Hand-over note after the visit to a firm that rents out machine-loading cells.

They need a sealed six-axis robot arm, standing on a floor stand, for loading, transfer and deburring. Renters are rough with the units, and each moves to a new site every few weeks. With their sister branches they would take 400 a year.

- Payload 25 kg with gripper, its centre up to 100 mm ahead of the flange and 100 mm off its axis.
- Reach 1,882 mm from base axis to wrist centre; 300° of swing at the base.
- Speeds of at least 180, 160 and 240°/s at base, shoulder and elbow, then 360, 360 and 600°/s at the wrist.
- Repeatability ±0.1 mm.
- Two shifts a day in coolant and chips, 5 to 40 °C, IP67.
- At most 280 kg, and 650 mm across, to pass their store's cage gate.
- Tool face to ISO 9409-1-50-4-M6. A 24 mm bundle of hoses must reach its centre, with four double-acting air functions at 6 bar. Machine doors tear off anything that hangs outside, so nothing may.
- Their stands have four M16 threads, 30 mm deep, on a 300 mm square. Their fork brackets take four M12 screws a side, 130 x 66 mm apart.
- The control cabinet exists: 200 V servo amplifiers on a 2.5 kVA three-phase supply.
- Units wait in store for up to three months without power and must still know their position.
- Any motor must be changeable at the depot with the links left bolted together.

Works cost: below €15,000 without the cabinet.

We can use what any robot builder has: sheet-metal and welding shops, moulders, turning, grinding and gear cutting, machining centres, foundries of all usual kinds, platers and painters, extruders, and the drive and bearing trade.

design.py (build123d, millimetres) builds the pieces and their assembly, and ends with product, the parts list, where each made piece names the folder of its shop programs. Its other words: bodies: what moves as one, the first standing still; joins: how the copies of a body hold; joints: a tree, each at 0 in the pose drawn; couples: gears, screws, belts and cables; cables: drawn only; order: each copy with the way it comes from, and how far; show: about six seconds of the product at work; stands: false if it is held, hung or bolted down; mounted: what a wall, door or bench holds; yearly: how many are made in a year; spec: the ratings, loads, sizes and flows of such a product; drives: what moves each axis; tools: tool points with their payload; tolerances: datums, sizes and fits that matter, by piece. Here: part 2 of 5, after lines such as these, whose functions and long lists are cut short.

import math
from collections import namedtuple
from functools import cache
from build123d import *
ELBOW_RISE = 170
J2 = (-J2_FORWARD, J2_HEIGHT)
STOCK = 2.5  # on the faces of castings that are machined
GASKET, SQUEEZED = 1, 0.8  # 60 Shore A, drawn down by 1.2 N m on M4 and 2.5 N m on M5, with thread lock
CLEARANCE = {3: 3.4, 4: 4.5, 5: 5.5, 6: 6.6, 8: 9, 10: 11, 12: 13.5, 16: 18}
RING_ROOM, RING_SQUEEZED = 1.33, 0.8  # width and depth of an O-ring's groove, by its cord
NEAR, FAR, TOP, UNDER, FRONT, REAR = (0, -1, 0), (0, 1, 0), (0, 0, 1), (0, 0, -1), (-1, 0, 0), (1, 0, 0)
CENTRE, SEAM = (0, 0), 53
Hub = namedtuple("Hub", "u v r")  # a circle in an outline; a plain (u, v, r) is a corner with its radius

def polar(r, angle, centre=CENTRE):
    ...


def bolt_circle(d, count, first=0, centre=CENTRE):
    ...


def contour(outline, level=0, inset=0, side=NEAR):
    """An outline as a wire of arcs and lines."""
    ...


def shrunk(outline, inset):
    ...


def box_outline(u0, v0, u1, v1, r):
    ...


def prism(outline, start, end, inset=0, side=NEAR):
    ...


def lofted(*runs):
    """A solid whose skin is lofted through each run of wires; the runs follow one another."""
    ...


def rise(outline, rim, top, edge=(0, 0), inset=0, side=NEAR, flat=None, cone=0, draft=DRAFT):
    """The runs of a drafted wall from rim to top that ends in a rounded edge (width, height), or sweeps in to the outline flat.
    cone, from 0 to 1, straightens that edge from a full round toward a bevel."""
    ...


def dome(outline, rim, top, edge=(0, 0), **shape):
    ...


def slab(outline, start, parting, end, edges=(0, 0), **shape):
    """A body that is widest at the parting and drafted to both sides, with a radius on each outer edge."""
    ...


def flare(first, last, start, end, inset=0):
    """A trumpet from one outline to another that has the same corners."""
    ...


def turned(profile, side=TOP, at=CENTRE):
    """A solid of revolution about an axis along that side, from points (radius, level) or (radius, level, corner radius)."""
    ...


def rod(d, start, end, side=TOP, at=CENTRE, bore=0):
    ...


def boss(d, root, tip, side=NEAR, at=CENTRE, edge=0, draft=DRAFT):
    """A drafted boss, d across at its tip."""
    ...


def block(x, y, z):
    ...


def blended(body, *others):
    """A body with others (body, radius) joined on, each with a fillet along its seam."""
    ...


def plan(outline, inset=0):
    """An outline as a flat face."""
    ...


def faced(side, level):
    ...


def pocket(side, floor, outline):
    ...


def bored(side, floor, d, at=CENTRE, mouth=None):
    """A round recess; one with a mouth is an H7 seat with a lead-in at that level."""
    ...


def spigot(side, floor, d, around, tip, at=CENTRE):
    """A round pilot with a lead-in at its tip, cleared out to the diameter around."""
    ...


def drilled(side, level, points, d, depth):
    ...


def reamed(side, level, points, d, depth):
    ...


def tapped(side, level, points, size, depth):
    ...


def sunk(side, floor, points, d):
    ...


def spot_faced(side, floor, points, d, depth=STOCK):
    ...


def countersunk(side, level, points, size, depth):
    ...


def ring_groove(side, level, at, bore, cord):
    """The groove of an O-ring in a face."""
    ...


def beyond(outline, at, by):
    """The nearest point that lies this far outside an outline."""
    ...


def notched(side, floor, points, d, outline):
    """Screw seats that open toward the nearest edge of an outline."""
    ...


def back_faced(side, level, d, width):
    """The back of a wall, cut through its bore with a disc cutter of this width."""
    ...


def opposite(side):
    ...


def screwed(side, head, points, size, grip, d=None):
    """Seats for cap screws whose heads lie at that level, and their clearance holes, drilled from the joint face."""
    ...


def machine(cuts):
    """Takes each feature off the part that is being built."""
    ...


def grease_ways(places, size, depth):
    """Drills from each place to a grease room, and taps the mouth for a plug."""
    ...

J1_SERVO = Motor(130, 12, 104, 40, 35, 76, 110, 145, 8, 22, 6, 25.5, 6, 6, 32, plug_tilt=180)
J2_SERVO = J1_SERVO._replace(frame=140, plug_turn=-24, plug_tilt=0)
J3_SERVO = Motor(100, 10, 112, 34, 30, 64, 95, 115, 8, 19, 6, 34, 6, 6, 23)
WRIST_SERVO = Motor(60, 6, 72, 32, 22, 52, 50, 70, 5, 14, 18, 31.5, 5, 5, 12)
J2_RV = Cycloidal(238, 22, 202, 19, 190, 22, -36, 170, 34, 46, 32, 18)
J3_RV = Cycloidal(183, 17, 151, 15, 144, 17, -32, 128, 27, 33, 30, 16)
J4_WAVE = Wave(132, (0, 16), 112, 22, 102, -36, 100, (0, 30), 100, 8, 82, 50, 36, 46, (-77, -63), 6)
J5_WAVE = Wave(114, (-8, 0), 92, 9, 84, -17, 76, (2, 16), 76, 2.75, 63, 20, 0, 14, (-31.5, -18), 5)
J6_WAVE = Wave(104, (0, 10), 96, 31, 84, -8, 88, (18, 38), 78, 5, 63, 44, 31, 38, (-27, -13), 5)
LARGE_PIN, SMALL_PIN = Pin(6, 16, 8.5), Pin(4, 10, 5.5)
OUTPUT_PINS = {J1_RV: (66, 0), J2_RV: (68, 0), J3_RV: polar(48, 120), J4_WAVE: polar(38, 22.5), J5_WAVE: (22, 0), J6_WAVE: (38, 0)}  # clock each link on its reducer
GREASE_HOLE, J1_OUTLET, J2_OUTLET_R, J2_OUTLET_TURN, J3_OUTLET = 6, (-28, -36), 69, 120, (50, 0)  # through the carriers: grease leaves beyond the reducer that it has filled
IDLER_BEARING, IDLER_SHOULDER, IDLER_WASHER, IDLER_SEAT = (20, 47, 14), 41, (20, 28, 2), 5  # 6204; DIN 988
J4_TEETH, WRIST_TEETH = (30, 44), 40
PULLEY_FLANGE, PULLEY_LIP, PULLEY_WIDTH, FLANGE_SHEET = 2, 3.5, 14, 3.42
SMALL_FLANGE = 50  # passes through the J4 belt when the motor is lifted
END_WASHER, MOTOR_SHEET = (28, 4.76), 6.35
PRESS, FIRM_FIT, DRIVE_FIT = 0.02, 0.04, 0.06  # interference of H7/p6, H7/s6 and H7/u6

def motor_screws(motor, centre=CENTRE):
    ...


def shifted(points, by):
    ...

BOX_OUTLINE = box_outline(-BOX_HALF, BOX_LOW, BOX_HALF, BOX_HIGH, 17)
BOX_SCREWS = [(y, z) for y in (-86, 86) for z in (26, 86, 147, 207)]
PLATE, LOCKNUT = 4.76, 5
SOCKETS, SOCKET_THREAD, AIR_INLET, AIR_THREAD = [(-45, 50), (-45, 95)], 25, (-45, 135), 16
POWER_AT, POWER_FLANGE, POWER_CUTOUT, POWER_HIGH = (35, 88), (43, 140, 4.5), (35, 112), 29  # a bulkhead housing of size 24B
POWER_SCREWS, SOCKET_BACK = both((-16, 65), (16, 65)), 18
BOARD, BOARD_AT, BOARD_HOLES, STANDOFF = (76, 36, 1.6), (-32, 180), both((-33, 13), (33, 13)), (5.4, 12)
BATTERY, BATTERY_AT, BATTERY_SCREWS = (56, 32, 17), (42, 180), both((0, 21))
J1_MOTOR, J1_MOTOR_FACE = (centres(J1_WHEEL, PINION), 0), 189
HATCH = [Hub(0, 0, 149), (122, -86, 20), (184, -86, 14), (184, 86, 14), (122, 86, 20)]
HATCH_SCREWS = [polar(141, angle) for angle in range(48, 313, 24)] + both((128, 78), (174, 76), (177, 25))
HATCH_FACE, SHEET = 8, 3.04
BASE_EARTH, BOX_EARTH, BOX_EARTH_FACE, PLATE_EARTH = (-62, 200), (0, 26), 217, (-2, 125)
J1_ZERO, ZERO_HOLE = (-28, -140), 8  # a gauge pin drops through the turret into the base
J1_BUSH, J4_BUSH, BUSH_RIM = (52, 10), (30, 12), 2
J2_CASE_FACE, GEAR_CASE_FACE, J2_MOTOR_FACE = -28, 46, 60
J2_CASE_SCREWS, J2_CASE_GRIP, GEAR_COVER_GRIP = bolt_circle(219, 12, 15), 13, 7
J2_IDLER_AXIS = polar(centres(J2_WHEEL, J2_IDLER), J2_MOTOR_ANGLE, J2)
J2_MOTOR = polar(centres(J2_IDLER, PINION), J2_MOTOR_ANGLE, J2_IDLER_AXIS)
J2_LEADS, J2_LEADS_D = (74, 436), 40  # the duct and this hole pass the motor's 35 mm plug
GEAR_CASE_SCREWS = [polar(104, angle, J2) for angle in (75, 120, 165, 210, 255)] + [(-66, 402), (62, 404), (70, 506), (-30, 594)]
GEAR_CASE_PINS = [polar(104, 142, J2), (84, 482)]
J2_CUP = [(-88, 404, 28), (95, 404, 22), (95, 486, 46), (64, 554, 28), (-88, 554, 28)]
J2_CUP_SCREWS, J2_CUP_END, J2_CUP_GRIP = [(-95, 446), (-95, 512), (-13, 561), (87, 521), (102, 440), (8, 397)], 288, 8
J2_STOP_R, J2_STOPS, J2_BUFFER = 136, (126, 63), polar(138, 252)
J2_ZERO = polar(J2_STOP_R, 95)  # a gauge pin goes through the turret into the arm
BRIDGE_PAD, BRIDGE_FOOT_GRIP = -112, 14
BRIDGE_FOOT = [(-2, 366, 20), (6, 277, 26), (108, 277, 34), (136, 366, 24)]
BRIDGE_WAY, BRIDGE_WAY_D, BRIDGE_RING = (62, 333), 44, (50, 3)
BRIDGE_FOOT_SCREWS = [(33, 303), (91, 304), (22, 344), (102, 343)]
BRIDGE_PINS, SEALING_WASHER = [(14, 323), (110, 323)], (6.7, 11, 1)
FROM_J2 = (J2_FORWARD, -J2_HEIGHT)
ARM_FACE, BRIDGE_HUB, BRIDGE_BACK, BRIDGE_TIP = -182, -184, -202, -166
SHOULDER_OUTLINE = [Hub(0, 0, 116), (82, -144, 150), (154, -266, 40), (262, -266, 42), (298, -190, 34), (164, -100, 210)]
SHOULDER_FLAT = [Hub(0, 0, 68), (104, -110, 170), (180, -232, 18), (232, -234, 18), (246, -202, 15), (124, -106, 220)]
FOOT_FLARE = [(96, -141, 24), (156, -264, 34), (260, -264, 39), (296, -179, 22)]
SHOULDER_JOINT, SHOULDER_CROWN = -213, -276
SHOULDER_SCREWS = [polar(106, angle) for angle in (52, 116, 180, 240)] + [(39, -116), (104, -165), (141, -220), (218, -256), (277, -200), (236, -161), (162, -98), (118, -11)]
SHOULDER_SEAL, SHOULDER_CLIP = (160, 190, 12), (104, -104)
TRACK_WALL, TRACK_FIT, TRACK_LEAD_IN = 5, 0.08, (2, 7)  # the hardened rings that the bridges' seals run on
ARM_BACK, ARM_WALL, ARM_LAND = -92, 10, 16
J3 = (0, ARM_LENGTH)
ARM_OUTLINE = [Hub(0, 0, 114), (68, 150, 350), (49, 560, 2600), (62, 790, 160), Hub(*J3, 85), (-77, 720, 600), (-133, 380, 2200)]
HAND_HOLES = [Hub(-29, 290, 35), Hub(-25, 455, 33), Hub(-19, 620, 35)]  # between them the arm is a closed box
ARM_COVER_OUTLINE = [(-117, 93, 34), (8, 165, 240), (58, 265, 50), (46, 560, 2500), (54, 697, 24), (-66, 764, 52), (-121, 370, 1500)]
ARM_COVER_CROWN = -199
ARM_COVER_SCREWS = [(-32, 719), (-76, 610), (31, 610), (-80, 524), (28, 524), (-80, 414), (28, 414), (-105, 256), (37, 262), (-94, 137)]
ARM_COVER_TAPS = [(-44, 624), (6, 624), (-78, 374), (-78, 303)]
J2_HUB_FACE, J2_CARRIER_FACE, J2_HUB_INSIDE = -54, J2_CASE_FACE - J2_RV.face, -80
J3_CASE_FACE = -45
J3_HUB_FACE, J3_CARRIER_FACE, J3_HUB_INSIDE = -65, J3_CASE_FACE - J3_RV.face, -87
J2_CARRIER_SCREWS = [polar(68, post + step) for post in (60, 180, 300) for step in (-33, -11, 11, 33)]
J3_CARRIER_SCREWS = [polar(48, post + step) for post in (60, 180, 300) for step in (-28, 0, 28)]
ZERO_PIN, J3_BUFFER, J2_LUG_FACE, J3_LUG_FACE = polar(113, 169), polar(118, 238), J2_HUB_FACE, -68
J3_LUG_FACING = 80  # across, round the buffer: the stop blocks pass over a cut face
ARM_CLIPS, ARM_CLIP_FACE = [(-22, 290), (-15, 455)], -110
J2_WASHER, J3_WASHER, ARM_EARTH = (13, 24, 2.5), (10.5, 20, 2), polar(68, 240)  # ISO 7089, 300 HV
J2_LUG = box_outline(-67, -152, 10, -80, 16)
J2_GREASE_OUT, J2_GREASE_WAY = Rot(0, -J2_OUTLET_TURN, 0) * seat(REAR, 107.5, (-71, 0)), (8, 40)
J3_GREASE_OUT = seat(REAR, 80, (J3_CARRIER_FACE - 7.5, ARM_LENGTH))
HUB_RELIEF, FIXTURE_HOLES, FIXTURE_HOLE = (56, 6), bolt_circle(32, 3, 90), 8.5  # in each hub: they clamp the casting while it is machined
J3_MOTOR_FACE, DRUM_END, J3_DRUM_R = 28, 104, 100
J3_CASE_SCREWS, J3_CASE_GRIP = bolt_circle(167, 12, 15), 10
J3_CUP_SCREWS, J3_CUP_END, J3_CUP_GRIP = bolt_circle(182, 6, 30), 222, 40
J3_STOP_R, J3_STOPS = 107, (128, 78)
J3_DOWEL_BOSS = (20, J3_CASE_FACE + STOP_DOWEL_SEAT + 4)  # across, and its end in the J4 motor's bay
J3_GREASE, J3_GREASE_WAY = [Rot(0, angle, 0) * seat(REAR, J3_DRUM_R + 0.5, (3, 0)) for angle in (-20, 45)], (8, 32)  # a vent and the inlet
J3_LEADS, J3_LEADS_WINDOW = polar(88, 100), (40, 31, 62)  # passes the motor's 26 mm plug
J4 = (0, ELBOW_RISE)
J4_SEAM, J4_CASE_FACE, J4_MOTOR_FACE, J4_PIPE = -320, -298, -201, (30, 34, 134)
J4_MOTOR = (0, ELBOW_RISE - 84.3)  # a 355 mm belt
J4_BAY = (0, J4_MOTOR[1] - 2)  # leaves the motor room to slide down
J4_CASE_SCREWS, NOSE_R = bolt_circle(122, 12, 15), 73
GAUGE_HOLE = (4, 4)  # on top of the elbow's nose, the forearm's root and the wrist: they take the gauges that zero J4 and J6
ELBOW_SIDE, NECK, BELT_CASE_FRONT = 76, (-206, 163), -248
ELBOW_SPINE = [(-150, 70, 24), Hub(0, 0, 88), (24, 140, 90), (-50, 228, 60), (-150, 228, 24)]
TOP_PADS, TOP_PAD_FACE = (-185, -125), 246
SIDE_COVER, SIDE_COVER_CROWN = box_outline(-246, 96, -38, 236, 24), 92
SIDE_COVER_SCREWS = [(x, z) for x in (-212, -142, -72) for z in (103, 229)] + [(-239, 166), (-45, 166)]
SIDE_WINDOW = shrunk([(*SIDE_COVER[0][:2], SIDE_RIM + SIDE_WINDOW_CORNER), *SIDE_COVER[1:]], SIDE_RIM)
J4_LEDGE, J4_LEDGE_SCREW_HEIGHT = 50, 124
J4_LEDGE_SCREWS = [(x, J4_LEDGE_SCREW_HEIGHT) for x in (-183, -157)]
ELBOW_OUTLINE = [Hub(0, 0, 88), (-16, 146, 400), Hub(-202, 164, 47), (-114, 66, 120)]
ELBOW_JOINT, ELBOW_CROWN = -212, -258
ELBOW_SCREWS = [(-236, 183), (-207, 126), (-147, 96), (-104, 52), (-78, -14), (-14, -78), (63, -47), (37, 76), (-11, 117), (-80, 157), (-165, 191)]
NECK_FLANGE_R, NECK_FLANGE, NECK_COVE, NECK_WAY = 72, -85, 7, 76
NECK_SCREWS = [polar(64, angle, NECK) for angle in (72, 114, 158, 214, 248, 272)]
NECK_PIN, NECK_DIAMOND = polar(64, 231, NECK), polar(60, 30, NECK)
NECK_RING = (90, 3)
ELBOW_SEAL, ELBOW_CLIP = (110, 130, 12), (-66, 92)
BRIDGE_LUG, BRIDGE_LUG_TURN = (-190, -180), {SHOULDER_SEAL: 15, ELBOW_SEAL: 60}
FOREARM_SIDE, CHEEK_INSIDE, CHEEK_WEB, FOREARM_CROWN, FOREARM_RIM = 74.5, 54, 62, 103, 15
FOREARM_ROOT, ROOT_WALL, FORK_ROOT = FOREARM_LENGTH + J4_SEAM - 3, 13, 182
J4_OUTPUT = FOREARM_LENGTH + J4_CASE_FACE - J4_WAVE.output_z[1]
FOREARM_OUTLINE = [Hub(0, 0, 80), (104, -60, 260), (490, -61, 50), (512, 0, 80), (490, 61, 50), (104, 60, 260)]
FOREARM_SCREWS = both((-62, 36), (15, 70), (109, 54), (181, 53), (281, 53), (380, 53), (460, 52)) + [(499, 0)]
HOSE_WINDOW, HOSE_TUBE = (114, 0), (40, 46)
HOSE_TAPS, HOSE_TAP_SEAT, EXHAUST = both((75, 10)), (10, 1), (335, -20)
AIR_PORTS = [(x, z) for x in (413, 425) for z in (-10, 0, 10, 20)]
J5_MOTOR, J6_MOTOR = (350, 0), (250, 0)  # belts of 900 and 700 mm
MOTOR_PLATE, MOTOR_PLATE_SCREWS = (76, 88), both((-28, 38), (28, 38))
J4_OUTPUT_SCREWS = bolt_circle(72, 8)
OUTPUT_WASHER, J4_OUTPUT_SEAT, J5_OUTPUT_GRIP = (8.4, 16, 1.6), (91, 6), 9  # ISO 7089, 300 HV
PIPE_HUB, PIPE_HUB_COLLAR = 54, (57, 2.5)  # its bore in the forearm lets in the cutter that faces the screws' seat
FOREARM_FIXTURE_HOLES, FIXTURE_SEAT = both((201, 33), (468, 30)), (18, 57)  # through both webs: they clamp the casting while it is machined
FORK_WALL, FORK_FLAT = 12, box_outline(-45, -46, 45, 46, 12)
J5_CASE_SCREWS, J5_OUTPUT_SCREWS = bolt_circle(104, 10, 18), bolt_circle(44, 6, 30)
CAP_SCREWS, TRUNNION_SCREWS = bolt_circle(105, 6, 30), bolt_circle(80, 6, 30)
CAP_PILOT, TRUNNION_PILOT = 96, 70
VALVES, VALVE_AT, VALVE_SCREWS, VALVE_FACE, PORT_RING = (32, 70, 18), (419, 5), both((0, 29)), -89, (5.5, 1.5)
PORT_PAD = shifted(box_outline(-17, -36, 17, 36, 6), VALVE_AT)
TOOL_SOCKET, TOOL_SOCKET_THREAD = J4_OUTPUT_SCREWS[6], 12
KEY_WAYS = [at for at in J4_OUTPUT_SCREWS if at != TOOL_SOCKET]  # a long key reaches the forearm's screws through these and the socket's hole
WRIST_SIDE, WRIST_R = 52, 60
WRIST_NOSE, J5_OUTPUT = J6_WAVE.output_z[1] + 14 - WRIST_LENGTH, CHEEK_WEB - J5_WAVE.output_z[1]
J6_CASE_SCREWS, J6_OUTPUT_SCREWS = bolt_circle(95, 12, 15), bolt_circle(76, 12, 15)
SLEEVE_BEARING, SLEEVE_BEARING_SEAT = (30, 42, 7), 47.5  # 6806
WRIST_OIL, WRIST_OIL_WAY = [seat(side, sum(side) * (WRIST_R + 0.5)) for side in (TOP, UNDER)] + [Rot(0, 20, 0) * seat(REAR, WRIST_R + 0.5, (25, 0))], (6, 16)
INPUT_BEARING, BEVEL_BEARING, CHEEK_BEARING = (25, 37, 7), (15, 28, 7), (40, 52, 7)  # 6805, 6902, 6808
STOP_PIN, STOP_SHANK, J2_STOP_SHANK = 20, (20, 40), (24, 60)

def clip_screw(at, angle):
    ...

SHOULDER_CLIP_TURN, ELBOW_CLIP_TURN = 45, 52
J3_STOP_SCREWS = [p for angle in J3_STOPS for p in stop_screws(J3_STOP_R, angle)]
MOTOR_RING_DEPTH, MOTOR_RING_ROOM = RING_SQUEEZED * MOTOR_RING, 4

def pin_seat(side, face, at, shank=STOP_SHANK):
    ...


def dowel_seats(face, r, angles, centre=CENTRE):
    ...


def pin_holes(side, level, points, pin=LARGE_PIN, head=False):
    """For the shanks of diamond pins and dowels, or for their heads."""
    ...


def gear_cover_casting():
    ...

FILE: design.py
GEAR_COVER_CUTS = [
    faced(NEAR, GEAR_CASE_FACE), bored(NEAR, GEAR_CASE_FACE + 8.5, INPUT_BEARING[1], J2, GEAR_CASE_FACE), bored(NEAR, GEAR_CASE_FACE + 10, 32, J2),
    bored(NEAR, GEAR_CASE_FACE + IDLER_SEAT, IDLER_BEARING[0], J2_IDLER_AXIS, GEAR_CASE_FACE), pin_holes(NEAR, GEAR_CASE_FACE, GEAR_CASE_PINS, head=True),
    bored(NEAR, J2_MOTOR_FACE, J2_SERVO.spigot, J2_MOTOR, GEAR_CASE_FACE),  # goes through, so that all three centres are cut from one side
    faced(FAR, J2_MOTOR_FACE), bored(FAR, J2_MOTOR_FACE - MOTOR_RING_DEPTH, J2_SERVO.spigot + MOTOR_RING_ROOM, J2_MOTOR),
    bored(FAR, GEAR_CASE_FACE - 0.5, J2_LEADS_D, J2_LEADS), *screwed(FAR, GEAR_CASE_FACE + GEAR_COVER_GRIP, GEAR_CASE_SCREWS, 6, GEAR_COVER_GRIP),
    tapped(FAR, J2_MOTOR_FACE, J2_CUP_SCREWS, 5, 8.5),
]
IDLER_SCREW_HOLE = countersunk(FAR, J2_MOTOR_FACE, [J2_IDLER_AXIS], 8, 10)
J2_MOTOR_TAPS = tapped(FAR, J2_MOTOR_FACE, motor_screws(J2_SERVO, J2_MOTOR), 8, 17)


def make_gear_cover():
    with BuildPart() as cover:
        add(gear_cover_casting())
        machine(GEAR_COVER_CUTS + [J2_MOTOR_TAPS, IDLER_SCREW_HOLE])
    return cover.part


@cache
def j2_motor_cup_casting():
    rim = J2_MOTOR_FACE + SQUEEZED
    with BuildPart() as cup:
        add(dome(J2_CUP, rim + 2, J2_CUP_END, (14, 16), inset=-2, draft=1.05))
        add(dome(J2_CUP, rim - STOCK, rim + J2_CUP_GRIP, inset=-13.5))
        add(dome(J2_CUP, rim - STOCK - 1, J2_CUP_END - 5, (9, 11), inset=3, draft=1.05), mode=Mode.SUBTRACT)
    return cup.part.solid()


J2_CUP_CUTS = [faced(NEAR, J2_MOTOR_FACE + SQUEEZED), drilled(NEAR, J2_MOTOR_FACE + SQUEEZED, J2_CUP_SCREWS, CLEARANCE[5], J2_CUP_GRIP + 0.5)]


def make_j2_motor_cup():
    with BuildPart() as cup:
        add(j2_motor_cup_casting())
        machine(J2_CUP_CUTS)
    return cup.part


# ---------------------------------------------------------------- covers
COVER_GRIP, DEEP_GRIP = 7.2, 11.2


def cover_casting(outline, rim, crown, edge, screws, d, wall=4.5, side=NEAR, webbed=True, **shape):
    """A crowned shell with stock on its rim, and under each screw a boss d across that a web may join to the wall."""
    out = sum(side)
    low = rim - out * STOCK
    with BuildPart() as room:
        add(dome(outline, low - out, crown - out * wall, (edge[0] - wall * 0.7, edge[1] - wall * 0.6), inset=wall + 0.5, **shape))
        if webbed:
            add([dome([Hub(*at, d / 2), Hub(*beyond(outline, at, 2), d / 2 + 1)], low - 2 * out, crown + out * 10, draft=-1.5) for at in screws], mode=Mode.SUBTRACT)
        else:
            add([boss(d, crown + out * 10, low - 2 * out, side, at, draft=1.5) for at in screws], mode=Mode.SUBTRACT)
    with BuildPart() as cover:
        add(dome(outline, low, crown, edge, **shape))
        add(room.part, mode=Mode.SUBTRACT)
    return cover.part.solid()


def cover_cuts(side, rim, screws, size, d, open_to=None, grip=COVER_GRIP):
    head = rim + sum(side) * grip
    recesses, holes = screwed(side, head, screws, size, grip, d)
    return [faced(opposite(side), rim), notched(side, head, screws, d, open_to) if open_to else recesses, holes]


@cache
def shoulder_cover_casting():
    return cover_casting(SHOULDER_OUTLINE, SHOULDER_JOINT - SQUEEZED, SHOULDER_CROWN, (48, 58), SHOULDER_SCREWS, 17, 5, flat=SHOULDER_FLAT, cone=0.45)


SHOULDER_COVER_CUTS = cover_cuts(NEAR, SHOULDER_JOINT - SQUEEZED, SHOULDER_SCREWS, 5, 10.5, SHOULDER_OUTLINE, DEEP_GRIP)


def make_shoulder_cover():
    with BuildPart() as cover:
        add(shoulder_cover_casting())
        machine(SHOULDER_COVER_CUTS)
    return cover.part


@cache
def arm_cover_casting():
    return cover_casting(ARM_COVER_OUTLINE, ARM_FACE - SQUEEZED, ARM_COVER_CROWN, (16, 13), ARM_COVER_SCREWS + ARM_COVER_TAPS, 17, webbed=False, cone=0.15)


ARM_COVER_CUTS = [*cover_cuts(NEAR, ARM_FACE - SQUEEZED, ARM_COVER_SCREWS, 5, 12),
                  sunk(NEAR, ARM_COVER_CROWN + 1.5, ARM_COVER_TAPS, 18), tapped(NEAR, ARM_COVER_CROWN + 1.5, ARM_COVER_TAPS, 6, 8.5)]


def make_arm_cover():
    with BuildPart() as cover:
        add(arm_cover_casting())
        machine(ARM_COVER_CUTS)
    return cover.part


@cache
def elbow_cover_casting():
    return cover_casting(ELBOW_OUTLINE, ELBOW_JOINT - SQUEEZED, ELBOW_CROWN, (27, 41), ELBOW_SCREWS, 16, cone=0.35)


ELBOW_COVER_CUTS = cover_cuts(NEAR, ELBOW_JOINT - SQUEEZED, ELBOW_SCREWS, 5, 10.5, ELBOW_OUTLINE, DEEP_GRIP)


def make_elbow_cover():
    with BuildPart() as cover:
        add(elbow_cover_casting())
        machine(ELBOW_COVER_CUTS)
    return cover.part


@cache
def side_cover_casting():
    return cover_casting(SIDE_COVER, ELBOW_SIDE + SQUEEZED, SIDE_COVER_CROWN, (14, 12), SIDE_COVER_SCREWS, 13, side=FAR, cone=0.2)


SIDE_COVER_CUTS = cover_cuts(FAR, ELBOW_SIDE + SQUEEZED, SIDE_COVER_SCREWS, 4, 8)


def make_side_cover():
    with BuildPart() as cover:
        add(side_cover_casting())
        machine(SIDE_COVER_CUTS)
    return cover.part


@cache
def forearm_cover_casting(side):
    out = sum(side)
    with BuildPart() as cover:
        add(cover_casting(FOREARM_OUTLINE, out * (FOREARM_SIDE + SQUEEZED), out * FOREARM_CROWN, (22, 22), FOREARM_SCREWS, 13, 4, side, cone=0.15))
        if side == NEAR:
            add([boss(d, 1 - FOREARM_CROWN, 10 - FOREARM_CROWN, at=at) for at, d in ((HOSE_WINDOW, 54), (EXHAUST, 20))])
            add([boss(11, 1 - FOREARM_CROWN, 14 - FOREARM_CROWN, at=at) for at in HOSE_TAPS])
            add(dome(PORT_PAD, 1 - FOREARM_CROWN, VALVE_FACE + 2))
    return cover.part.solid()


FAR_FOREARM_COVER_CUTS = cover_cuts(FAR, FOREARM_SIDE + SQUEEZED, FOREARM_SCREWS, 4, 8.5, FOREARM_OUTLINE)
NEAR_FOREARM_COVER_CUTS = [
    *cover_cuts(NEAR, -FOREARM_SIDE - SQUEEZED, FOREARM_SCREWS, 4, 8.5, FOREARM_OUTLINE),
    bored(FAR, 1 - FOREARM_CROWN, HOSE_TUBE[1] + 0.4, HOSE_WINDOW, 10 - FOREARM_CROWN), bored(NEAR, 1.5 - FOREARM_CROWN, HOSE_TUBE[1] + 1, HOSE_WINDOW),
    pocket(FAR, VALVE_FACE, shrunk(PORT_PAD, -4)), tapped(FAR, VALVE_FACE, shifted(VALVE_SCREWS, VALVE_AT), 4, 8.1),
    spot_faced(FAR, VALVE_FACE - RING_SQUEEZED * PORT_RING[1], AIR_PORTS, PORT_RING[0] + 2 * PORT_RING[1], 1.2),
    sunk(NEAR, 2 - FOREARM_CROWN, [EXHAUST], 19), tapped(NEAR, 2 - FOREARM_CROWN, [EXHAUST], 8, 11),
    sunk(NEAR, HOSE_TAP_SEAT[1] - FOREARM_CROWN, HOSE_TAPS, HOSE_TAP_SEAT[0]), tapped(NEAR, HOSE_TAP_SEAT[1] - FOREARM_CROWN, HOSE_TAPS, 4, 6.5),
    tapped(NEAR, -FOREARM_CROWN, AIR_PORTS, 5, 11),
]


def make_near_forearm_cover():
    with BuildPart() as cover:
        add(forearm_cover_casting(NEAR))
        machine(NEAR_FOREARM_COVER_CUTS)
    return cover.part


def make_far_forearm_cover():
    with BuildPart() as cover:
        add(forearm_cover_casting(FAR))
        machine(FAR_FOREARM_COVER_CUTS)
    return cover.part


@cache
def j3_motor_cup_casting():
    low, wall = DRUM_END + SQUEEZED - STOCK, 5
    with BuildPart() as room:
        add(turned([(0, low - 1), (J3_DRUM_R - 1 - wall, low - 1), (90.5, 165), (86, J3_CUP_END - wall, 17), (0, J3_CUP_END - wall)], FAR))
        add([boss(17, J3_CUP_END, low - 2, FAR, at, draft=1.5) for at in J3_CUP_SCREWS], mode=Mode.SUBTRACT)
    with BuildPart() as cup:
        add(turned([(0, low), (J3_DRUM_R - 1, low), (97, 163), (95.5, 166), (91, J3_CUP_END, 22), (0, J3_CUP_END)], FAR))
        add(room.part, mode=Mode.SUBTRACT)
    return cup.part.solid()


J3_CUP_SEAT = DRUM_END + SQUEEZED + J3_CUP_GRIP
J3_CUP_CUTS = [faced(NEAR, DRUM_END + SQUEEZED), drilled(NEAR, DRUM_END + SQUEEZED, J3_CUP_SCREWS, CLEARANCE[5], J3_CUP_GRIP + 0.3),
               spot_faced(FAR, J3_CUP_SEAT, J3_CUP_SCREWS, 15, J3_CUP_END - J3_CUP_SEAT)]


def make_j3_motor_cup():
    with BuildPart() as cup:
        add(j3_motor_cup_casting())
        machine(J3_CUP_CUTS)
    return cup.part


# ---------------------------------------------------------------- bridges
def track_bore(seal):
    return seal[0] - 2 * TRACK_WALL


def bridge_fixture(seal):
    """Holes in three lugs inside a bridge's hub: they clamp the casting while it is machined"""
    return drilled(NEAR, BRIDGE_LUG[0], bolt_circle(track_bore(seal) - 32, 3, BRIDGE_LUG_TURN[seal]), FIXTURE_HOLE, BRIDGE_LUG[1] - BRIDGE_LUG[0] + 1)


def bridge_lugs(seal):
    reach = track_bore(seal) / (track_bore(seal) - 32)
    return [prism([Hub(u, v, 9), Hub(reach * u, reach * v, 13)], *BRIDGE_LUG) for u, v in bridge_fixture(seal).points]


def bridge_hub_cuts(seal, hub_d):
    return [bored(FAR, BRIDGE_TIP, track_bore(seal) + 14), spigot(FAR, BRIDGE_HUB, track_bore(seal) + TRACK_FIT, hub_d + 6, BRIDGE_TIP)]


@cache
def shoulder_bridge_outside():
    with BuildPart() as bridge:
        add(dome(SHOULDER_OUTLINE, SHOULDER_JOINT - STOCK, BRIDGE_BACK))
        add(boss(227, BRIDGE_BACK - 4, BRIDGE_HUB + STOCK))
        add(boss(track_bore(SHOULDER_SEAL) + 2 * STOCK, BRIDGE_HUB - 4, BRIDGE_TIP + STOCK))
        add(flare(shrunk(shifted(BRIDGE_FOOT, FROM_J2), 0), shrunk(FOOT_FLARE, 0), BRIDGE_PAD + STOCK, BRIDGE_BACK - 3))
    return bridge.part.solid()


@cache
def shoulder_bridge_rooms():
    top = SHOULDER_JOINT - STOCK - 8
    with BuildPart() as foot:
        add(flare(shifted(BRIDGE_FOOT, FROM_J2), FOOT_FLARE, BRIDGE_PAD - BRIDGE_FOOT_GRIP - 2, top, 7))
        add([boss(15, BRIDGE_PAD, top - 2, at=at, draft=1.2) for at in SHOULDER_SCREWS[5:10]], mode=Mode.SUBTRACT)
        add(boss(BRIDGE_WAY_D, -140, BRIDGE_PAD + 25, at=shifted([BRIDGE_WAY], FROM_J2)[0]))
    return foot.part.solid(), turned([(0, top), (97, top), (96, -193, 5), (69, -193, 4), (68, BRIDGE_TIP + 25), (0, BRIDGE_TIP + 25)], NEAR).cut(*bridge_lugs(SHOULDER_SEAL)).solid()


SHOULDER_BRIDGE_CUTS = [
    faced(FAR, BRIDGE_PAD), *bridge_hub_cuts(SHOULDER_SEAL, 228), drilled(FAR, BRIDGE_PAD, shifted(BRIDGE_FOOT_SCREWS, FROM_J2), CLEARANCE[6], BRIDGE_FOOT_GRIP + 3),
    pin_holes(FAR, BRIDGE_PAD, shifted(BRIDGE_PINS, FROM_J2), head=True), faced(NEAR, SHOULDER_JOINT), spot_faced(NEAR, BRIDGE_PAD - BRIDGE_FOOT_GRIP, shifted(BRIDGE_FOOT_SCREWS, FROM_J2), 12, 2),
    tapped(NEAR, SHOULDER_JOINT, SHOULDER_SCREWS + [clip_screw(SHOULDER_CLIP, SHOULDER_CLIP_TURN)], 5, 13),
]


def make_shoulder_bridge():
    with BuildPart() as bridge:
        add(shoulder_bridge_outside())
        add(shoulder_bridge_rooms(), mode=Mode.SUBTRACT)
        machine([bridge_fixture(SHOULDER_SEAL), *SHOULDER_BRIDGE_CUTS])
    return bridge.part


def elbow_scoop(wall=0):
    """The room that the lower arm's head sweeps under the elbow bridge."""
    return turned([(0, BRIDGE_BACK + 1 - wall * 3), (150 + wall, BRIDGE_BACK + 1 - wall * 3, 70), (192 + wall, -140, 80), (200 + wall, -60), (0, -60)], NEAR)


@cache
def elbow_bridge_outside():
    cove = [contour(ELBOW_OUTLINE, NECK_FLANGE + 0.3 - NECK_COVE - y, 2.7 - NECK_COVE - x) for x, y in (polar(NECK_COVE, 270 - 18 * k) for k in range(6))]
    with BuildPart() as bridge:
        add(dome(ELBOW_OUTLINE, ELBOW_JOINT - STOCK, NECK_FLANGE + 3, draft=1.05))
        add(lofted(cove) & boss(2 * NECK_FLANGE_R - 7, NECK_FLANGE + 2, NECK_FLANGE - 10, at=NECK, draft=8))
        add(elbow_scoop(), mode=Mode.SUBTRACT)
        add(boss(171, BRIDGE_BACK - 2, BRIDGE_HUB + STOCK))
        add(boss(track_bore(ELBOW_SEAL) + 2 * STOCK, BRIDGE_HUB - 4, BRIDGE_TIP + STOCK))
        add(boss(2 * NECK_FLANGE_R - 1, STOCK - ELBOW_SIDE, NECK_FLANGE, at=NECK, edge=2))
    return bridge.part.solid()


@cache
def elbow_bridge_rooms():
    with BuildPart() as neck:
        add(dome(ELBOW_OUTLINE, ELBOW_JOINT - 30, NECK_FLANGE - 3, inset=6, draft=1.05))
        add(turned([(0, -260), (147, -260), (147, -214), (200, -142, 80), (207, -60), (0, -60)], NEAR), mode=Mode.SUBTRACT)
        add([turned([(0, -260), (7.5, -260), (7.5, -189, 5), (0, -189)], NEAR, at) for at in ELBOW_SCREWS], mode=Mode.SUBTRACT)
        add(boss(20, NECK_FLANGE + 5, NECK_FLANGE - 8, at=NECK_DIAMOND), mode=Mode.SUBTRACT)
        add(rod(NECK_WAY, NECK_FLANGE - 10, -50, NEAR, NECK))
    top = ELBOW_JOINT - STOCK - 25
    return neck.part.solid(), turned([(0, top), (68, top), (67, -192, 5), (44, -192, 4), (43, BRIDGE_TIP + 25), (0, BRIDGE_TIP + 25)], NEAR).cut(*bridge_lugs(ELBOW_SEAL)).solid()

ELBOW_BRIDGE_CUTS = [
    faced(FAR, -ELBOW_SIDE), *bridge_hub_cuts(ELBOW_SEAL, 172), drilled(FAR, -ELBOW_SIDE, NECK_SCREWS, CLEARANCE[5], 10), ring_groove(FAR, -ELBOW_SIDE, NECK, *NECK_RING),
    reamed(FAR, -ELBOW_SIDE, [NECK_PIN], 5, 10), pin_holes(FAR, -ELBOW_SIDE, [NECK_DIAMOND], head=True),
    faced(NEAR, ELBOW_JOINT), tapped(NEAR, ELBOW_JOINT, ELBOW_SCREWS + [clip_screw(ELBOW_CLIP, ELBOW_CLIP_TURN)], 5, 15),
]


def make_elbow_bridge():
    with BuildPart() as bridge:
        add(elbow_bridge_outside())
        add(elbow_bridge_rooms(), mode=Mode.SUBTRACT)
        machine([bridge_fixture(ELBOW_SEAL), *ELBOW_BRIDGE_CUTS])
    return bridge.part


# ---------------------------------------------------------------- lower arm
ARM_PARTING = ARM_FACE + 8
J3_LUG = [Hub(*shifted([J3_BUFFER], J3)[0], 18), Hub(*polar(62, 250, J3), 22)]
ZERO_LUG = [Hub(*shifted([ZERO_PIN], J3)[0], 11), Hub(*polar(66, 186, J3), 16)]


@cache
def lower_arm_outside():
    with BuildPart() as arm:
        add(slab(ARM_OUTLINE, ARM_FACE - STOCK, ARM_PARTING, ARM_BACK, (7, 10), draft=1.5))
        add(turned([(0, -110), (109, -110), (106, J2_HUB_FACE + STOCK), (0, J2_HUB_FACE + STOCK)], NEAR))
        add(turned([(0, -110), (81, -110), (79.5, J3_HUB_FACE + STOCK), (0, J3_HUB_FACE + STOCK)], NEAR, J3))
        add(lofted([contour(box_outline(-56, -102, 21, -74, 10), -164), contour(J2_LUG, -120)], rise(J2_LUG, -120, J2_LUG_FACE + STOCK, draft=1.1)[0]))
        add(slab(J3_LUG, -122, -114, J3_LUG_FACE + STOCK, (4, 0), draft=1.1))
        add(slab(ZERO_LUG, -126, -120, -96, (0, 2)))
        add(boss(22, ARM_BACK - 4, J2_HUB_FACE + STOCK, at=J2_ZERO, draft=3))
        for at, face in ((CENTRE, J2_CARRIER_FACE), (J3, J3_CARRIER_FACE)):
            add(boss(HUB_RELIEF[0], -40, face - HUB_RELIEF[1], at=at, draft=3), mode=Mode.SUBTRACT)
    return arm.part.solid()


@cache
def lower_arm_room():
    land = ARM_FACE + ARM_LAND
    with BuildPart() as room:
        add(dome(ARM_OUTLINE, land, ARM_BACK - ARM_WALL, (6, 6), inset=ARM_WALL, draft=1.5))
        add([boss(18, ARM_BACK, ARM_CLIP_FACE - 2, at=clip_screw(at, 180), draft=5) for at in ARM_CLIPS], mode=Mode.SUBTRACT)
        add(boss(36, ARM_BACK, J3_LUG_FACE - STOP_SHANK[1] - 8, at=shifted([J3_BUFFER], J3)[0], edge=4, draft=5), mode=Mode.SUBTRACT)  # keeps the stop pin's seat blind
        add([rod(2 * hole.r, land + 5, ARM_FACE - 40, NEAR, hole[:2]) for hole in HAND_HOLES])
        add(turned([(0, ARM_FACE - 40), (89, ARM_FACE - 40), (87, J2_HUB_INSIDE - 2, 5), (0, J2_HUB_INSIDE - 2)], NEAR))
        add(turned([(0, ARM_FACE - 40), (62, ARM_FACE - 40), (61, J3_HUB_INSIDE - 2, 2), (0, J3_HUB_INSIDE - 2)], NEAR, J3))
    return room.part.solid()


LOWER_ARM_CUTS = [
    faced(NEAR, ARM_FACE), bored(NEAR, ARM_FACE + SHOULDER_SEAL[2], SHOULDER_SEAL[1], mouth=ARM_FACE), bored(NEAR, ARM_FACE + ELBOW_SEAL[2], ELBOW_SEAL[1], J3, ARM_FACE),
    spot_faced(NEAR, J2_HUB_INSIDE, J2_CARRIER_SCREWS + [ARM_EARTH], J2_WASHER[1] + 1, 2), tapped(NEAR, J2_HUB_INSIDE, [ARM_EARTH], 5, 10.5),
    spot_faced(NEAR, J3_HUB_INSIDE, shifted(J3_CARRIER_SCREWS, J3), J3_WASHER[1] + 1, 2),
    spot_faced(NEAR, ARM_CLIP_FACE, [clip_screw(at, 180) for at in ARM_CLIPS], 21, 2), tapped(NEAR, ARM_CLIP_FACE, [clip_screw(at, 180) for at in ARM_CLIPS], 5, 11),
    tapped(NEAR, ARM_FACE, ARM_COVER_SCREWS, 5, 10),
    faced(FAR, J2_HUB_FACE), bored(FAR, J2_CARRIER_FACE, J2_RV.carrier, mouth=J2_HUB_FACE), drilled(FAR, J2_CARRIER_FACE, J2_CARRIER_SCREWS, CLEARANCE[12], 19),
    bored(FAR, J3_HUB_FACE, 168, J3), bored(FAR, J3_CARRIER_FACE, J3_RV.carrier, J3, J3_HUB_FACE), drilled(FAR, J3_CARRIER_FACE, shifted(J3_CARRIER_SCREWS, J3), CLEARANCE[10], 16),
    pin_holes(FAR, J2_CARRIER_FACE, [OUTPUT_PINS[J2_RV]]), pin_holes(FAR, J3_CARRIER_FACE, shifted([OUTPUT_PINS[J3_RV]], J3)),
    drilled(FAR, J2_CARRIER_FACE, [polar(J2_OUTLET_R, J2_OUTLET_TURN)], GREASE_HOLE, 9), drilled(FAR, J3_CARRIER_FACE, shifted([J3_OUTLET], J3), GREASE_HOLE, 8),
    pin_seat(FAR, J2_LUG_FACE, J2_BUFFER, J2_STOP_SHANK),
    bored(FAR, J3_LUG_FACE, J3_LUG_FACING, shifted([J3_BUFFER], J3)[0]), pin_seat(FAR, J3_LUG_FACE, shifted([J3_BUFFER], J3)[0]),
    reamed(FAR, -96, shifted([ZERO_PIN], J3), 10, 31), reamed(FAR, J2_HUB_FACE, [J2_ZERO], 10, 15),
]
ARM_FIXTURE = [drilled(FAR, face - HUB_RELIEF[1], shifted(FIXTURE_HOLES, at), FIXTURE_HOLE, 16) for at, face in ((CENTRE, J2_CARRIER_FACE), (J3, J3_CARRIER_FACE))]


def make_lower_arm():
    with BuildPart() as arm:
        add(lower_arm_outside())
        add(lower_arm_room(), mode=Mode.SUBTRACT)
        machine(ARM_FIXTURE + LOWER_ARM_CUTS)
        grease_ways([J2_GREASE_OUT], *J2_GREASE_WAY)
        grease_ways([J3_GREASE_OUT], *J3_GREASE_WAY)
    return arm.part


# ---------------------------------------------------------------- elbow housing
@cache
def elbow_housing_outside():
    nose, near = J4_SEAM - STOCK, J3_CASE_FACE - STOCK
    tube = turned([(0, nose), (NOSE_R, nose), (NOSE_R, -292, 40), (66.5, -255, 60), (66.5, -42, 50), (0, -42)], REAR, J4)
    belt_case = dome([Hub(*J4_BAY, 52), Hub(*J4, 60)], -192, BELT_CASE_FRONT, (14, 14), side=REAR, draft=1)
    motor_bay = turned([(0, -220), (48, -220), (48, -62, 20), (0, -62)], REAR, J4_BAY)
    drum = turned([(0, near), (J3_DRUM_R - 0.5, near), (J3_DRUM_R + 1, 0), (J3_DRUM_R - 1, DRUM_END + STOCK), (0, DRUM_END + STOCK)], NEAR)
    with BuildPart() as elbow:
        add(blended(tube, (belt_case, 14), (motor_bay, 6), (slab(ELBOW_SPINE, -41, 0, 68, (14, 16)), 5)))
        add(slab(box_outline(-225, 80, -100, 160, 10), -41, 0, 41))
        add(blended(drum, (slab([Hub(*ZERO_PIN, 13), Hub(*polar(88, 160), 20)], near, 0, 40, (0, 8)), 6)))
        add(turned([(0, 0), (NECK_FLANGE_R + 1.5, 0), (NECK_FLANGE_R, -ELBOW_SIDE - STOCK), (0, -ELBOW_SIDE - STOCK)], NEAR, NECK))
        add(dome(SIDE_COVER, 0, ELBOW_SIDE + STOCK, inset=-1.6, draft=1.1))
        add([slab(box_outline(x - 16, 215, x + 16, TOP_PAD_FACE, 4), -36, 0, 36) for x in TOP_PADS])
        add([slab([Hub(*polar(J3_STOP_R, angle - 10), 16), Hub(*polar(J3_STOP_R, angle + 10), 16), Hub(*polar(80, angle), 20)], near, 0, 10) for angle in J3_STOPS])
    return elbow.part.solid()


@cache
def elbow_housing_rooms():
    with BuildPart() as room:
        add(prism(shrunk(ELBOW_SPINE, 9), -26, 58))
        add(rod(2 * J3_DRUM_R - 14, -50, 70, NEAR), mode=Mode.SUBTRACT)
        add(turned([(0, J4_SEAM - 40), (48, J4_SEAM - 40), (48, -258), (58, -258, 4), (58, -51, 42), (0, -51)], REAR, J4))
        add(dome([Hub(*J4_BAY, 45), Hub(*J4, 52)], -198, -241.5, (6, 6), side=REAR, draft=1))
        add(turned([(0, -215), (42, -215), (42, -69, 10), (0, -69)], REAR, J4_BAY))
        add(prism(box_outline(-215, 88, -70, 150, 4), -34, 34))
        add(prism(SIDE_WINDOW, 15, ELBOW_SIDE + 40))
        add(prism(box_outline(-193, 92, -148, J4_LEDGE_SCREW_HEIGHT + 8, 3), 35.5, J4_LEDGE + 2), mode=Mode.SUBTRACT)
        add(boss(18, -44, -28, FAR, J3_STOP_SCREWS[1]), mode=Mode.SUBTRACT)
        add(boss(J3_DOWEL_BOSS[0], -44, J3_DOWEL_BOSS[1], FAR, polar(J3_STOP_R, J3_STOPS[0]), 3), mode=Mode.SUBTRACT)  # keeps the stop dowel's seat blind
        add(boss(24, -44, -12, FAR, ZERO_PIN, 3), mode=Mode.SUBTRACT)  # keeps the zeroing hole blind
        add(rod(NECK_WAY, -ELBOW_SIDE - 40, -20, NEAR, NECK))
        add(turned([(0, -90), (73, -90), (73, 13, 4), (20, 13), (20, J3_MOTOR_FACE + 2), (82, J3_MOTOR_FACE + 2, 4), (83, DRUM_END + 40), (0, DRUM_END + 40)], NEAR))
        add(rod(*J3_LEADS_WINDOW, NEAR, J3_LEADS))
    return (room.part.solid(),)


ELBOW_HOUSING_CUTS = [
    pocket(NEAR, J3_CASE_FACE, [Hub(0, 0, 106), *[Hub(*polar(J3_STOP_R, angle + way), 20) for angle in J3_STOPS[::-1] for way in (-10, 10)], Hub(*ZERO_PIN, 19)]),
    bored(NEAR, J3_CASE_FACE + 16, J3_RV.spigot, mouth=J3_CASE_FACE), bored(NEAR, J3_MOTOR_FACE + STOCK, J3_SERVO.spigot, mouth=13), tapped(NEAR, J3_CASE_FACE, J3_CASE_SCREWS, 6, 16.5),
    tapped(NEAR, J3_CASE_FACE, J3_STOP_SCREWS, 8, 16), *dowel_seats(J3_CASE_FACE, J3_STOP_R, J3_STOPS), reamed(NEAR, J3_CASE_FACE, [ZERO_PIN], 10, 20),
    faced(NEAR, -ELBOW_SIDE), tapped(NEAR, -ELBOW_SIDE, NECK_SCREWS, 5, 9), reamed(NEAR, -ELBOW_SIDE, [NECK_PIN], 5, 8), pin_holes(NEAR, -ELBOW_SIDE, [NECK_DIAMOND]),
    faced(FAR, DRUM_END), bored(FAR, J3_MOTOR_FACE, 142), bored(FAR, J3_MOTOR_FACE - MOTOR_RING_DEPTH, J3_SERVO.spigot + MOTOR_RING_ROOM),
    tapped(FAR, J3_MOTOR_FACE, motor_screws(J3_SERVO), 8, 18), tapped(FAR, DRUM_END, J3_CUP_SCREWS, 5, 11),
    pocket(FAR, ELBOW_SIDE, shrunk(SIDE_COVER, -3)), tapped(FAR, ELBOW_SIDE, SIDE_COVER_SCREWS, 4, 9.5),
    pocket(FAR, J4_LEDGE, box_outline(-204, J4_LEDGE_SCREW_HEIGHT - 16.5, -138, 141, 7)), tapped(FAR, J4_LEDGE, J4_LEDGE_SCREWS, 6, 16.5),
    faced(FRONT, J4_SEAM), bored(FRONT, J4_CASE_FACE, J4_WAVE.flange + 2, J4), bored(FRONT, -257, J4_WAVE.back, J4, J4_CASE_FACE), tapped(FRONT, J4_CASE_FACE, shifted(J4_CASE_SCREWS, J4), 5, 15.5),
]
ELBOW_GAUGE = drilled(TOP, ELBOW_RISE + NOSE_R, [(J4_SEAM + 6, 0)], GAUGE_HOLE[0], 8)


def make_elbow_housing():
    with BuildPart() as elbow:
        add(elbow_housing_outside())
        add(elbow_housing_rooms(), mode=Mode.SUBTRACT)
        machine(ELBOW_HOUSING_CUTS + [ELBOW_GAUGE])
        grease_ways(J3_GREASE, *J3_GREASE_WAY)
    return elbow.part


# ---------------------------------------------------------------- forearm and wrist body
@cache
def forearm_outside():
    side, root = FOREARM_SIDE + STOCK, FOREARM_ROOT + STOCK
    with BuildPart() as forearm:
        add(blended(slab(FOREARM_OUTLINE, -side, 0, side, inset=-1.5, draft=1.1), (turned([(0, 380), (54, 380), (72.5, 470, 60), (72.5, root), (0, root)], REAR), 8)))
    return forearm.part.solid()


@cache
def forearm_rooms():
    with BuildPart() as fork:
        add(prism(box_outline(-150, -CHEEK_INSIDE, FORK_ROOT, CHEEK_INSIDE, 44), -110, 110, side=TOP))
        add(prism(FORK_FLAT, FORK_ROOT - 44, FORK_ROOT, side=REAR))
        for way in (1, -1):
            bevel = turned([(110, way * 50), (170, way * 50), (170, way * 73), (126, way * 73)], NEAR, (44, 0))
            add(bevel & block((-140, 0), (-80, 80), (-100, 100)))
    with BuildPart() as room:
        add(prism(box_outline(FORK_ROOT + FORK_WALL, -53, 468, 53, 12), -CHEEK_INSIDE, CHEEK_INSIDE))
        add(turned([(0, 440), (52, 440), (52, J4_OUTPUT - ROOT_WALL - STOCK, 6), (0, J4_OUTPUT - ROOT_WALL - STOCK)], REAR))
        add([boss(26, way * CHEEK_WEB, way * (CHEEK_INSIDE - 4), at=at, draft=10) for way in (1, -1) for at in FOREARM_FIXTURE_HOLES[:2]], mode=Mode.SUBTRACT)
        add(prism([(210, -32, 8), (473, -32, 31), (473, 32, 31), (210, 32, 8)], -70, 70))
        add(rod(PIPE_HUB - 2 * STOCK, 480, FOREARM_ROOT + 40, REAR))
        for way in (1, -1):
            add(prism(FOREARM_OUTLINE, way * (CHEEK_WEB + 2), way * (FOREARM_SIDE + 35), FOREARM_RIM + 2))
            add([boss(FIXTURE_SEAT[0], way * (CHEEK_WEB + 3), way * FIXTURE_SEAT[1], at=at, draft=1) for at in FOREARM_FIXTURE_HOLES])
    return fork.part.solid(), room.part.solid()


J5_SEAT = bored(FAR, CHEEK_INSIDE - 1, J5_WAVE.front, mouth=CHEEK_WEB)
FOREARM_CUTS = [
    *[cut for side, motor in ((NEAR, J6_MOTOR), (FAR, J5_MOTOR)) for out in [sum(side)] for cut in (
        faced(side, out * FOREARM_SIDE), pocket(side, out * CHEEK_WEB, shrunk(FOREARM_OUTLINE, FOREARM_RIM)),
        tapped(side, out * FOREARM_SIDE, FOREARM_SCREWS, 4, 9.5), tapped(side, out * CHEEK_WEB, shifted(MOTOR_PLATE_SCREWS, motor), 5, 10))],
    bored(NEAR, 1 - CHEEK_INSIDE, CAP_PILOT, mouth=-CHEEK_WEB), bored(NEAR, 1 - CHEEK_INSIDE, HOSE_TUBE[1] - 2, HOSE_WINDOW, -CHEEK_WEB),
    tapped(NEAR, -CHEEK_WEB, CAP_SCREWS, 5, 10),
    J5_SEAT, tapped(FAR, CHEEK_WEB, J5_CASE_SCREWS, 5, 10),
    faced(REAR, FOREARM_ROOT), bored(REAR, J4_OUTPUT, J4_WAVE.output, mouth=FOREARM_ROOT),
    bored(REAR, J4_OUTPUT - PIPE_HUB_COLLAR[1], PIPE_HUB_COLLAR[0] + 3), bored(REAR, J4_OUTPUT - ROOT_WALL - STOCK - 1, PIPE_HUB - DRIVE_FIT, mouth=J4_OUTPUT - PIPE_HUB_COLLAR[1]),
    back_faced(REAR, J4_OUTPUT - ROOT_WALL, *J4_OUTPUT_SEAT), drilled(REAR, J4_OUTPUT, J4_OUTPUT_SCREWS, CLEARANCE[8], ROOT_WALL + 1),
    pin_holes(REAR, J4_OUTPUT, [(OUTPUT_PINS[J4_WAVE][0], -OUTPUT_PINS[J4_WAVE][1])], SMALL_PIN),
]
FOREARM_FIXTURE = [drilled(side, sum(side) * FIXTURE_SEAT[1], FOREARM_FIXTURE_HOLES, FIXTURE_HOLE, 21) for side in (NEAR, FAR)]
KEY_WAY_TAPS = tapped(FRONT, FORK_ROOT, KEY_WAYS, 12, FORK_WALL + 4)
# The second takes a gauge bar that is pushed through the hollow wrist, to zero J5
FOREARM_GAUGES = [drilled(TOP, NOSE_R - 0.5, [(FOREARM_ROOT - 6, 0)], *GAUGE_HOLE), drilled(FRONT, FORK_ROOT, [CENTRE], ZERO_HOLE, 6)]


def make_forearm():
    with BuildPart() as forearm:
        add(forearm_outside())
        add(forearm_rooms(), mode=Mode.SUBTRACT)
        machine(FOREARM_FIXTURE + FOREARM_CUTS + [KEY_WAY_TAPS] + FOREARM_GAUGES)
        add(rod(TOOL_SOCKET_THREAD, FORK_ROOT - 1, FORK_ROOT + FORK_WALL + 3, REAR, TOOL_SOCKET), mode=Mode.SUBTRACT)
    return forearm.part


@cache
def wrist_body_outside():
    side, nose = WRIST_SIDE + STOCK, WRIST_NOSE - STOCK
    with BuildPart() as wrist:
        add(turned([(0, -side), (WRIST_R - 1, -side), (WRIST_R + 0.5, 0), (WRIST_R - 1, side), (0, side)], NEAR))
        add(rod(J6_WAVE.flange - 1, nose - 2, -5, REAR))
        add(boss(54, 40, WRIST_R + 2 + STOCK, REAR, draft=6))
    return wrist.part.solid()


@cache
def wrist_body_room():
    with BuildPart() as room:
        add(turned([(0, -40), (48, -40, 6), (48, 35, 6), (0, 35)], NEAR))
        add(block((-70, -40), (-60, 60), (-60, 60)), mode=Mode.SUBTRACT)
        add(rod(54, SLEEVE_BEARING_SEAT - 4.5, WRIST_R, REAR), mode=Mode.SUBTRACT)
        add([rod(TRUNNION_PILOT - 5, -90, -30, NEAR), rod(72, -95, -22, REAR), rod(SLEEVE_BEARING[1] - 2 * STOCK, 30, 95, REAR)])
    return room.part.solid()


WRIST_BODY_CUTS = [
    faced(NEAR, -WRIST_SIDE), bored(NEAR, -39, TRUNNION_PILOT, mouth=-WRIST_SIDE), tapped(NEAR, -WRIST_SIDE, TRUNNION_SCREWS, 5, 13.5), spot_faced(NEAR, J5_OUTPUT - J5_OUTPUT_GRIP, J5_OUTPUT_SCREWS, OUTPUT_WASHER[1] + 1, 2),
    faced(FAR, WRIST_SIDE), bored(FAR, J5_OUTPUT, J5_WAVE.output, mouth=WRIST_SIDE), drilled(FAR, J5_OUTPUT, J5_OUTPUT_SCREWS, CLEARANCE[8], 12),
    pin_holes(FAR, J5_OUTPUT, [OUTPUT_PINS[J5_WAVE]], SMALL_PIN),
    faced(FRONT, WRIST_NOSE), bored(FRONT, WRIST_NOSE + 9, J6_WAVE.back, mouth=WRIST_NOSE), tapped(FRONT, WRIST_NOSE, J6_CASE_SCREWS, 4, 11.5),
    faced(REAR, WRIST_R + 2), bored(REAR, SLEEVE_BEARING_SEAT, SLEEVE_BEARING[1], mouth=WRIST_R + 2),
]
WRIST_GAUGE = drilled(TOP, J6_WAVE.flange / 2 - 0.5, [(WRIST_NOSE + 6, 0)], *GAUGE_HOLE)  # with the tool flange's pin hole


def make_wrist_body():
    with BuildPart() as wrist:
        add(wrist_body_outside())
        add(wrist_body_room(), mode=Mode.SUBTRACT)
        machine(WRIST_BODY_CUTS + [WRIST_GAUGE])
        grease_ways(WRIST_OIL, *WRIST_OIL_WAY)
    return wrist.part


# ---------------------------------------------------------------- plates and gaskets
STANDOFFS = shifted(BOARD_HOLES, BOARD_AT) + shifted(BATTERY_SCREWS, BATTERY_AT)
SLOT, BRACKET_SLOT = 9.5, 12.6  # let a motor slide to tension its belt
MOTOR_HOLE = WRIST_SERVO.spigot + 0.3


def make_hatch_plate():
    with BuildPart() as plate:
        with BuildSketch():
            add(plan(HATCH, 1))
            with Locations(HATCH_SCREWS):
                Circle(CLEARANCE[4] / 2, mode=Mode.SUBTRACT)
        extrude(amount=SHEET)
    return plate.part


PLATE_TAPS = [tapped(TOP, PLATE, shifted(POWER_SCREWS, POWER_AT), 4, PLATE + 2), tapped(TOP, PLATE, [PLATE_EARTH], 5, PLATE + 2)]


def make_connector_plate():
    with BuildPart() as plate:
        with BuildSketch():
            add(plan(BOX_OUTLINE))
            for points, d in ((BOX_SCREWS, CLEARANCE[5]), (SOCKETS, SOCKET_THREAD + 0.3), ([AIR_INLET], AIR_THREAD + 0.3), (STANDOFFS, STANDOFF[0])):
                with Locations(points):
                    Circle(d / 2, mode=Mode.SUBTRACT)
            with Locations(POWER_AT):
                RectangleRounded(*POWER_CUTOUT, 3, mode=Mode.SUBTRACT)
        extrude(amount=PLATE)
        machine(PLATE_TAPS)
    return plate.part


def make_motor_plate():
    with BuildPart() as plate:
        with BuildSketch():
            RectangleRounded(*MOTOR_PLATE, 4)
            Circle(MOTOR_HOLE / 2, mode=Mode.SUBTRACT)
            with Locations(motor_screws(WRIST_SERVO)):
                Circle(WRIST_SERVO.screw / 2, mode=Mode.SUBTRACT)
            with Locations(MOTOR_PLATE_SCREWS):
                SlotOverall(SLOT, CLEARANCE[5], mode=Mode.SUBTRACT)
        extrude(amount=MOTOR_SHEET)
    return plate.part


BRACKET_SLOTS = [(x - J4_MOTOR_FACE, z - J4_MOTOR[1]) for x, z in J4_LEDGE_SCREWS]
BRACKET_ARM, BRACKET_FOOT = [BRACKET_SLOTS[0][1] + way * 10.5 for way in (-1, 1)], 54


def bracket_outline(reach):
    half, (low, high) = WRIST_SERVO.square / 2 + 2, BRACKET_ARM
    return [(-half, -half, 12), (half, -half, 12), (half, low, 3), (reach, low, 0.5), (reach, high, 0.5), (half / 2, high, 12), (-half, half, 9)]


def make_j4_motor_bracket():
    low, high = BRACKET_ARM
    with BuildPart() as bracket:
        with BuildSketch(Plane.XY.offset(-MOTOR_SHEET)):
            add(plan(bracket_outline(J4_LEDGE - MOTOR_SHEET + 0.5)))
            Circle(MOTOR_HOLE / 2, mode=Mode.SUBTRACT)
            with Locations(motor_screws(WRIST_SERVO)):
                Circle(WRIST_SERVO.screw / 2, mode=Mode.SUBTRACT)
        extrude(amount=MOTOR_SHEET)
        with BuildSketch(Plane.XZ.offset(-low)):
            with BuildLine():
                FilletPolyline((J4_LEDGE - 3 * MOTOR_SHEET, 0), (J4_LEDGE, 0), (J4_LEDGE, BRACKET_FOOT), radius=MOTOR_SHEET)
                FilletPolyline((J4_LEDGE - 3 * MOTOR_SHEET, -MOTOR_SHEET), (J4_LEDGE + MOTOR_SHEET, -MOTOR_SHEET), (J4_LEDGE + MOTOR_SHEET, BRACKET_FOOT), radius=2 * MOTOR_SHEET)
                Line((J4_LEDGE - 3 * MOTOR_SHEET, 0), (J4_LEDGE - 3 * MOTOR_SHEET, -MOTOR_SHEET))
                Line((J4_LEDGE, BRACKET_FOOT), (J4_LEDGE + MOTOR_SHEET, BRACKET_FOOT))
            make_face()
        extrude(amount=low - high)
        with BuildSketch(Plane.YZ.offset(J4_LEDGE)):
            with Locations([(v, u) for u, v in BRACKET_SLOTS]):
                SlotOverall(BRACKET_SLOT, CLEARANCE[6])
        extrude(amount=MOTOR_SHEET, mode=Mode.SUBTRACT)
    return bracket.part


def make_harness_plate():
    """Hangs on the two inner screws of the J1 motor, and holds the harness still under the turning sleeve."""
    ears = [at for at in motor_screws(J1_SERVO, J1_MOTOR) if at[0] < J1_MOTOR[0]]
    with BuildPart() as plate:
        with BuildSketch():
            add(plan([Hub(0, 0, J1_BUSH[0] / 2 + 10), Hub(*ears[1], 10), Hub(*ears[0], 10)]))
            Circle(J1_BUSH[0] / 2, mode=Mode.SUBTRACT)
            with Locations(J1_MOTOR):
                Circle(J1_SERVO.square / 2 - 0.2, mode=Mode.SUBTRACT)
            with Locations(ears):
                Circle(CLEARANCE[J1_SERVO.screw] / 2, mode=Mode.SUBTRACT)
        extrude(amount=SHEET)
    return plate.part


def disc(d, hole, thickness):
    with BuildPart() as washer:
        with BuildSketch():
            Circle(d / 2)
            Circle(hole / 2, mode=Mode.SUBTRACT)
        extrude(amount=thickness)
    return washer.part


def make_end_washer():
    return disc(END_WASHER[0], CLEARANCE[6], END_WASHER[1])


def pulley_flange(r):
    with BuildPart() as flange:
        with BuildSketch():
            Circle(r)
        extrude(amount=FLANGE_SHEET)
        machine([countersunk(TOP, FLANGE_SHEET, [CENTRE], 5, FLANGE_SHEET)])
    return flange.part


def make_pulley_flange():
    return pulley_flange(round(pulley_radius(WRIST_TEETH) + PULLEY_LIP))


def make_small_pulley_flange():
    return pulley_flange(SMALL_FLANGE / 2)


def gasket(outline, land, screws, size, inset=0.3, windows=None):
    """A band along an outline, with an ear round each screw."""
    with BuildPart() as band:
        with BuildSketch():
            add(plan(outline, inset))
            add([plan(window, land) for window in windows or [outline]], mode=Mode.SUBTRACT)
            with Locations(screws):
                Circle(size + 2.5)
            add(plan(outline, inset), mode=Mode.INTERSECT)
            with Locations(screws):
                Circle(CLEARANCE[size] / 2, mode=Mode.SUBTRACT)
        extrude(amount=GASKET)
    return band.part


def make_hatch_gasket():
    return gasket(HATCH, 7, HATCH_SCREWS, 4, 1)


def make_box_gasket():
    return gasket(BOX_OUTLINE, 6, BOX_SCREWS, 5)


def make_j2_cup_gasket():
    return gasket(J2_CUP, -7, J2_CUP_SCREWS, 5, -13)


def make_j3_cup_gasket():
    return gasket([Hub(0, 0, J3_DRUM_R - 1)], 6, J3_CUP_SCREWS, 5)


def make_shoulder_gasket():
    return gasket(SHOULDER_OUTLINE, 9, SHOULDER_SCREWS, 5)


def make_arm_gasket():
    return gasket(ARM_COVER_OUTLINE, -1, ARM_COVER_SCREWS, 5, windows=[[hole] for hole in HAND_HOLES])

def make_elbow_gasket():
    return gasket(ELBOW_OUTLINE, 6, ELBOW_SCREWS, 5)


def make_side_gasket():
    return gasket(SIDE_COVER, 6, SIDE_COVER_SCREWS, 4)
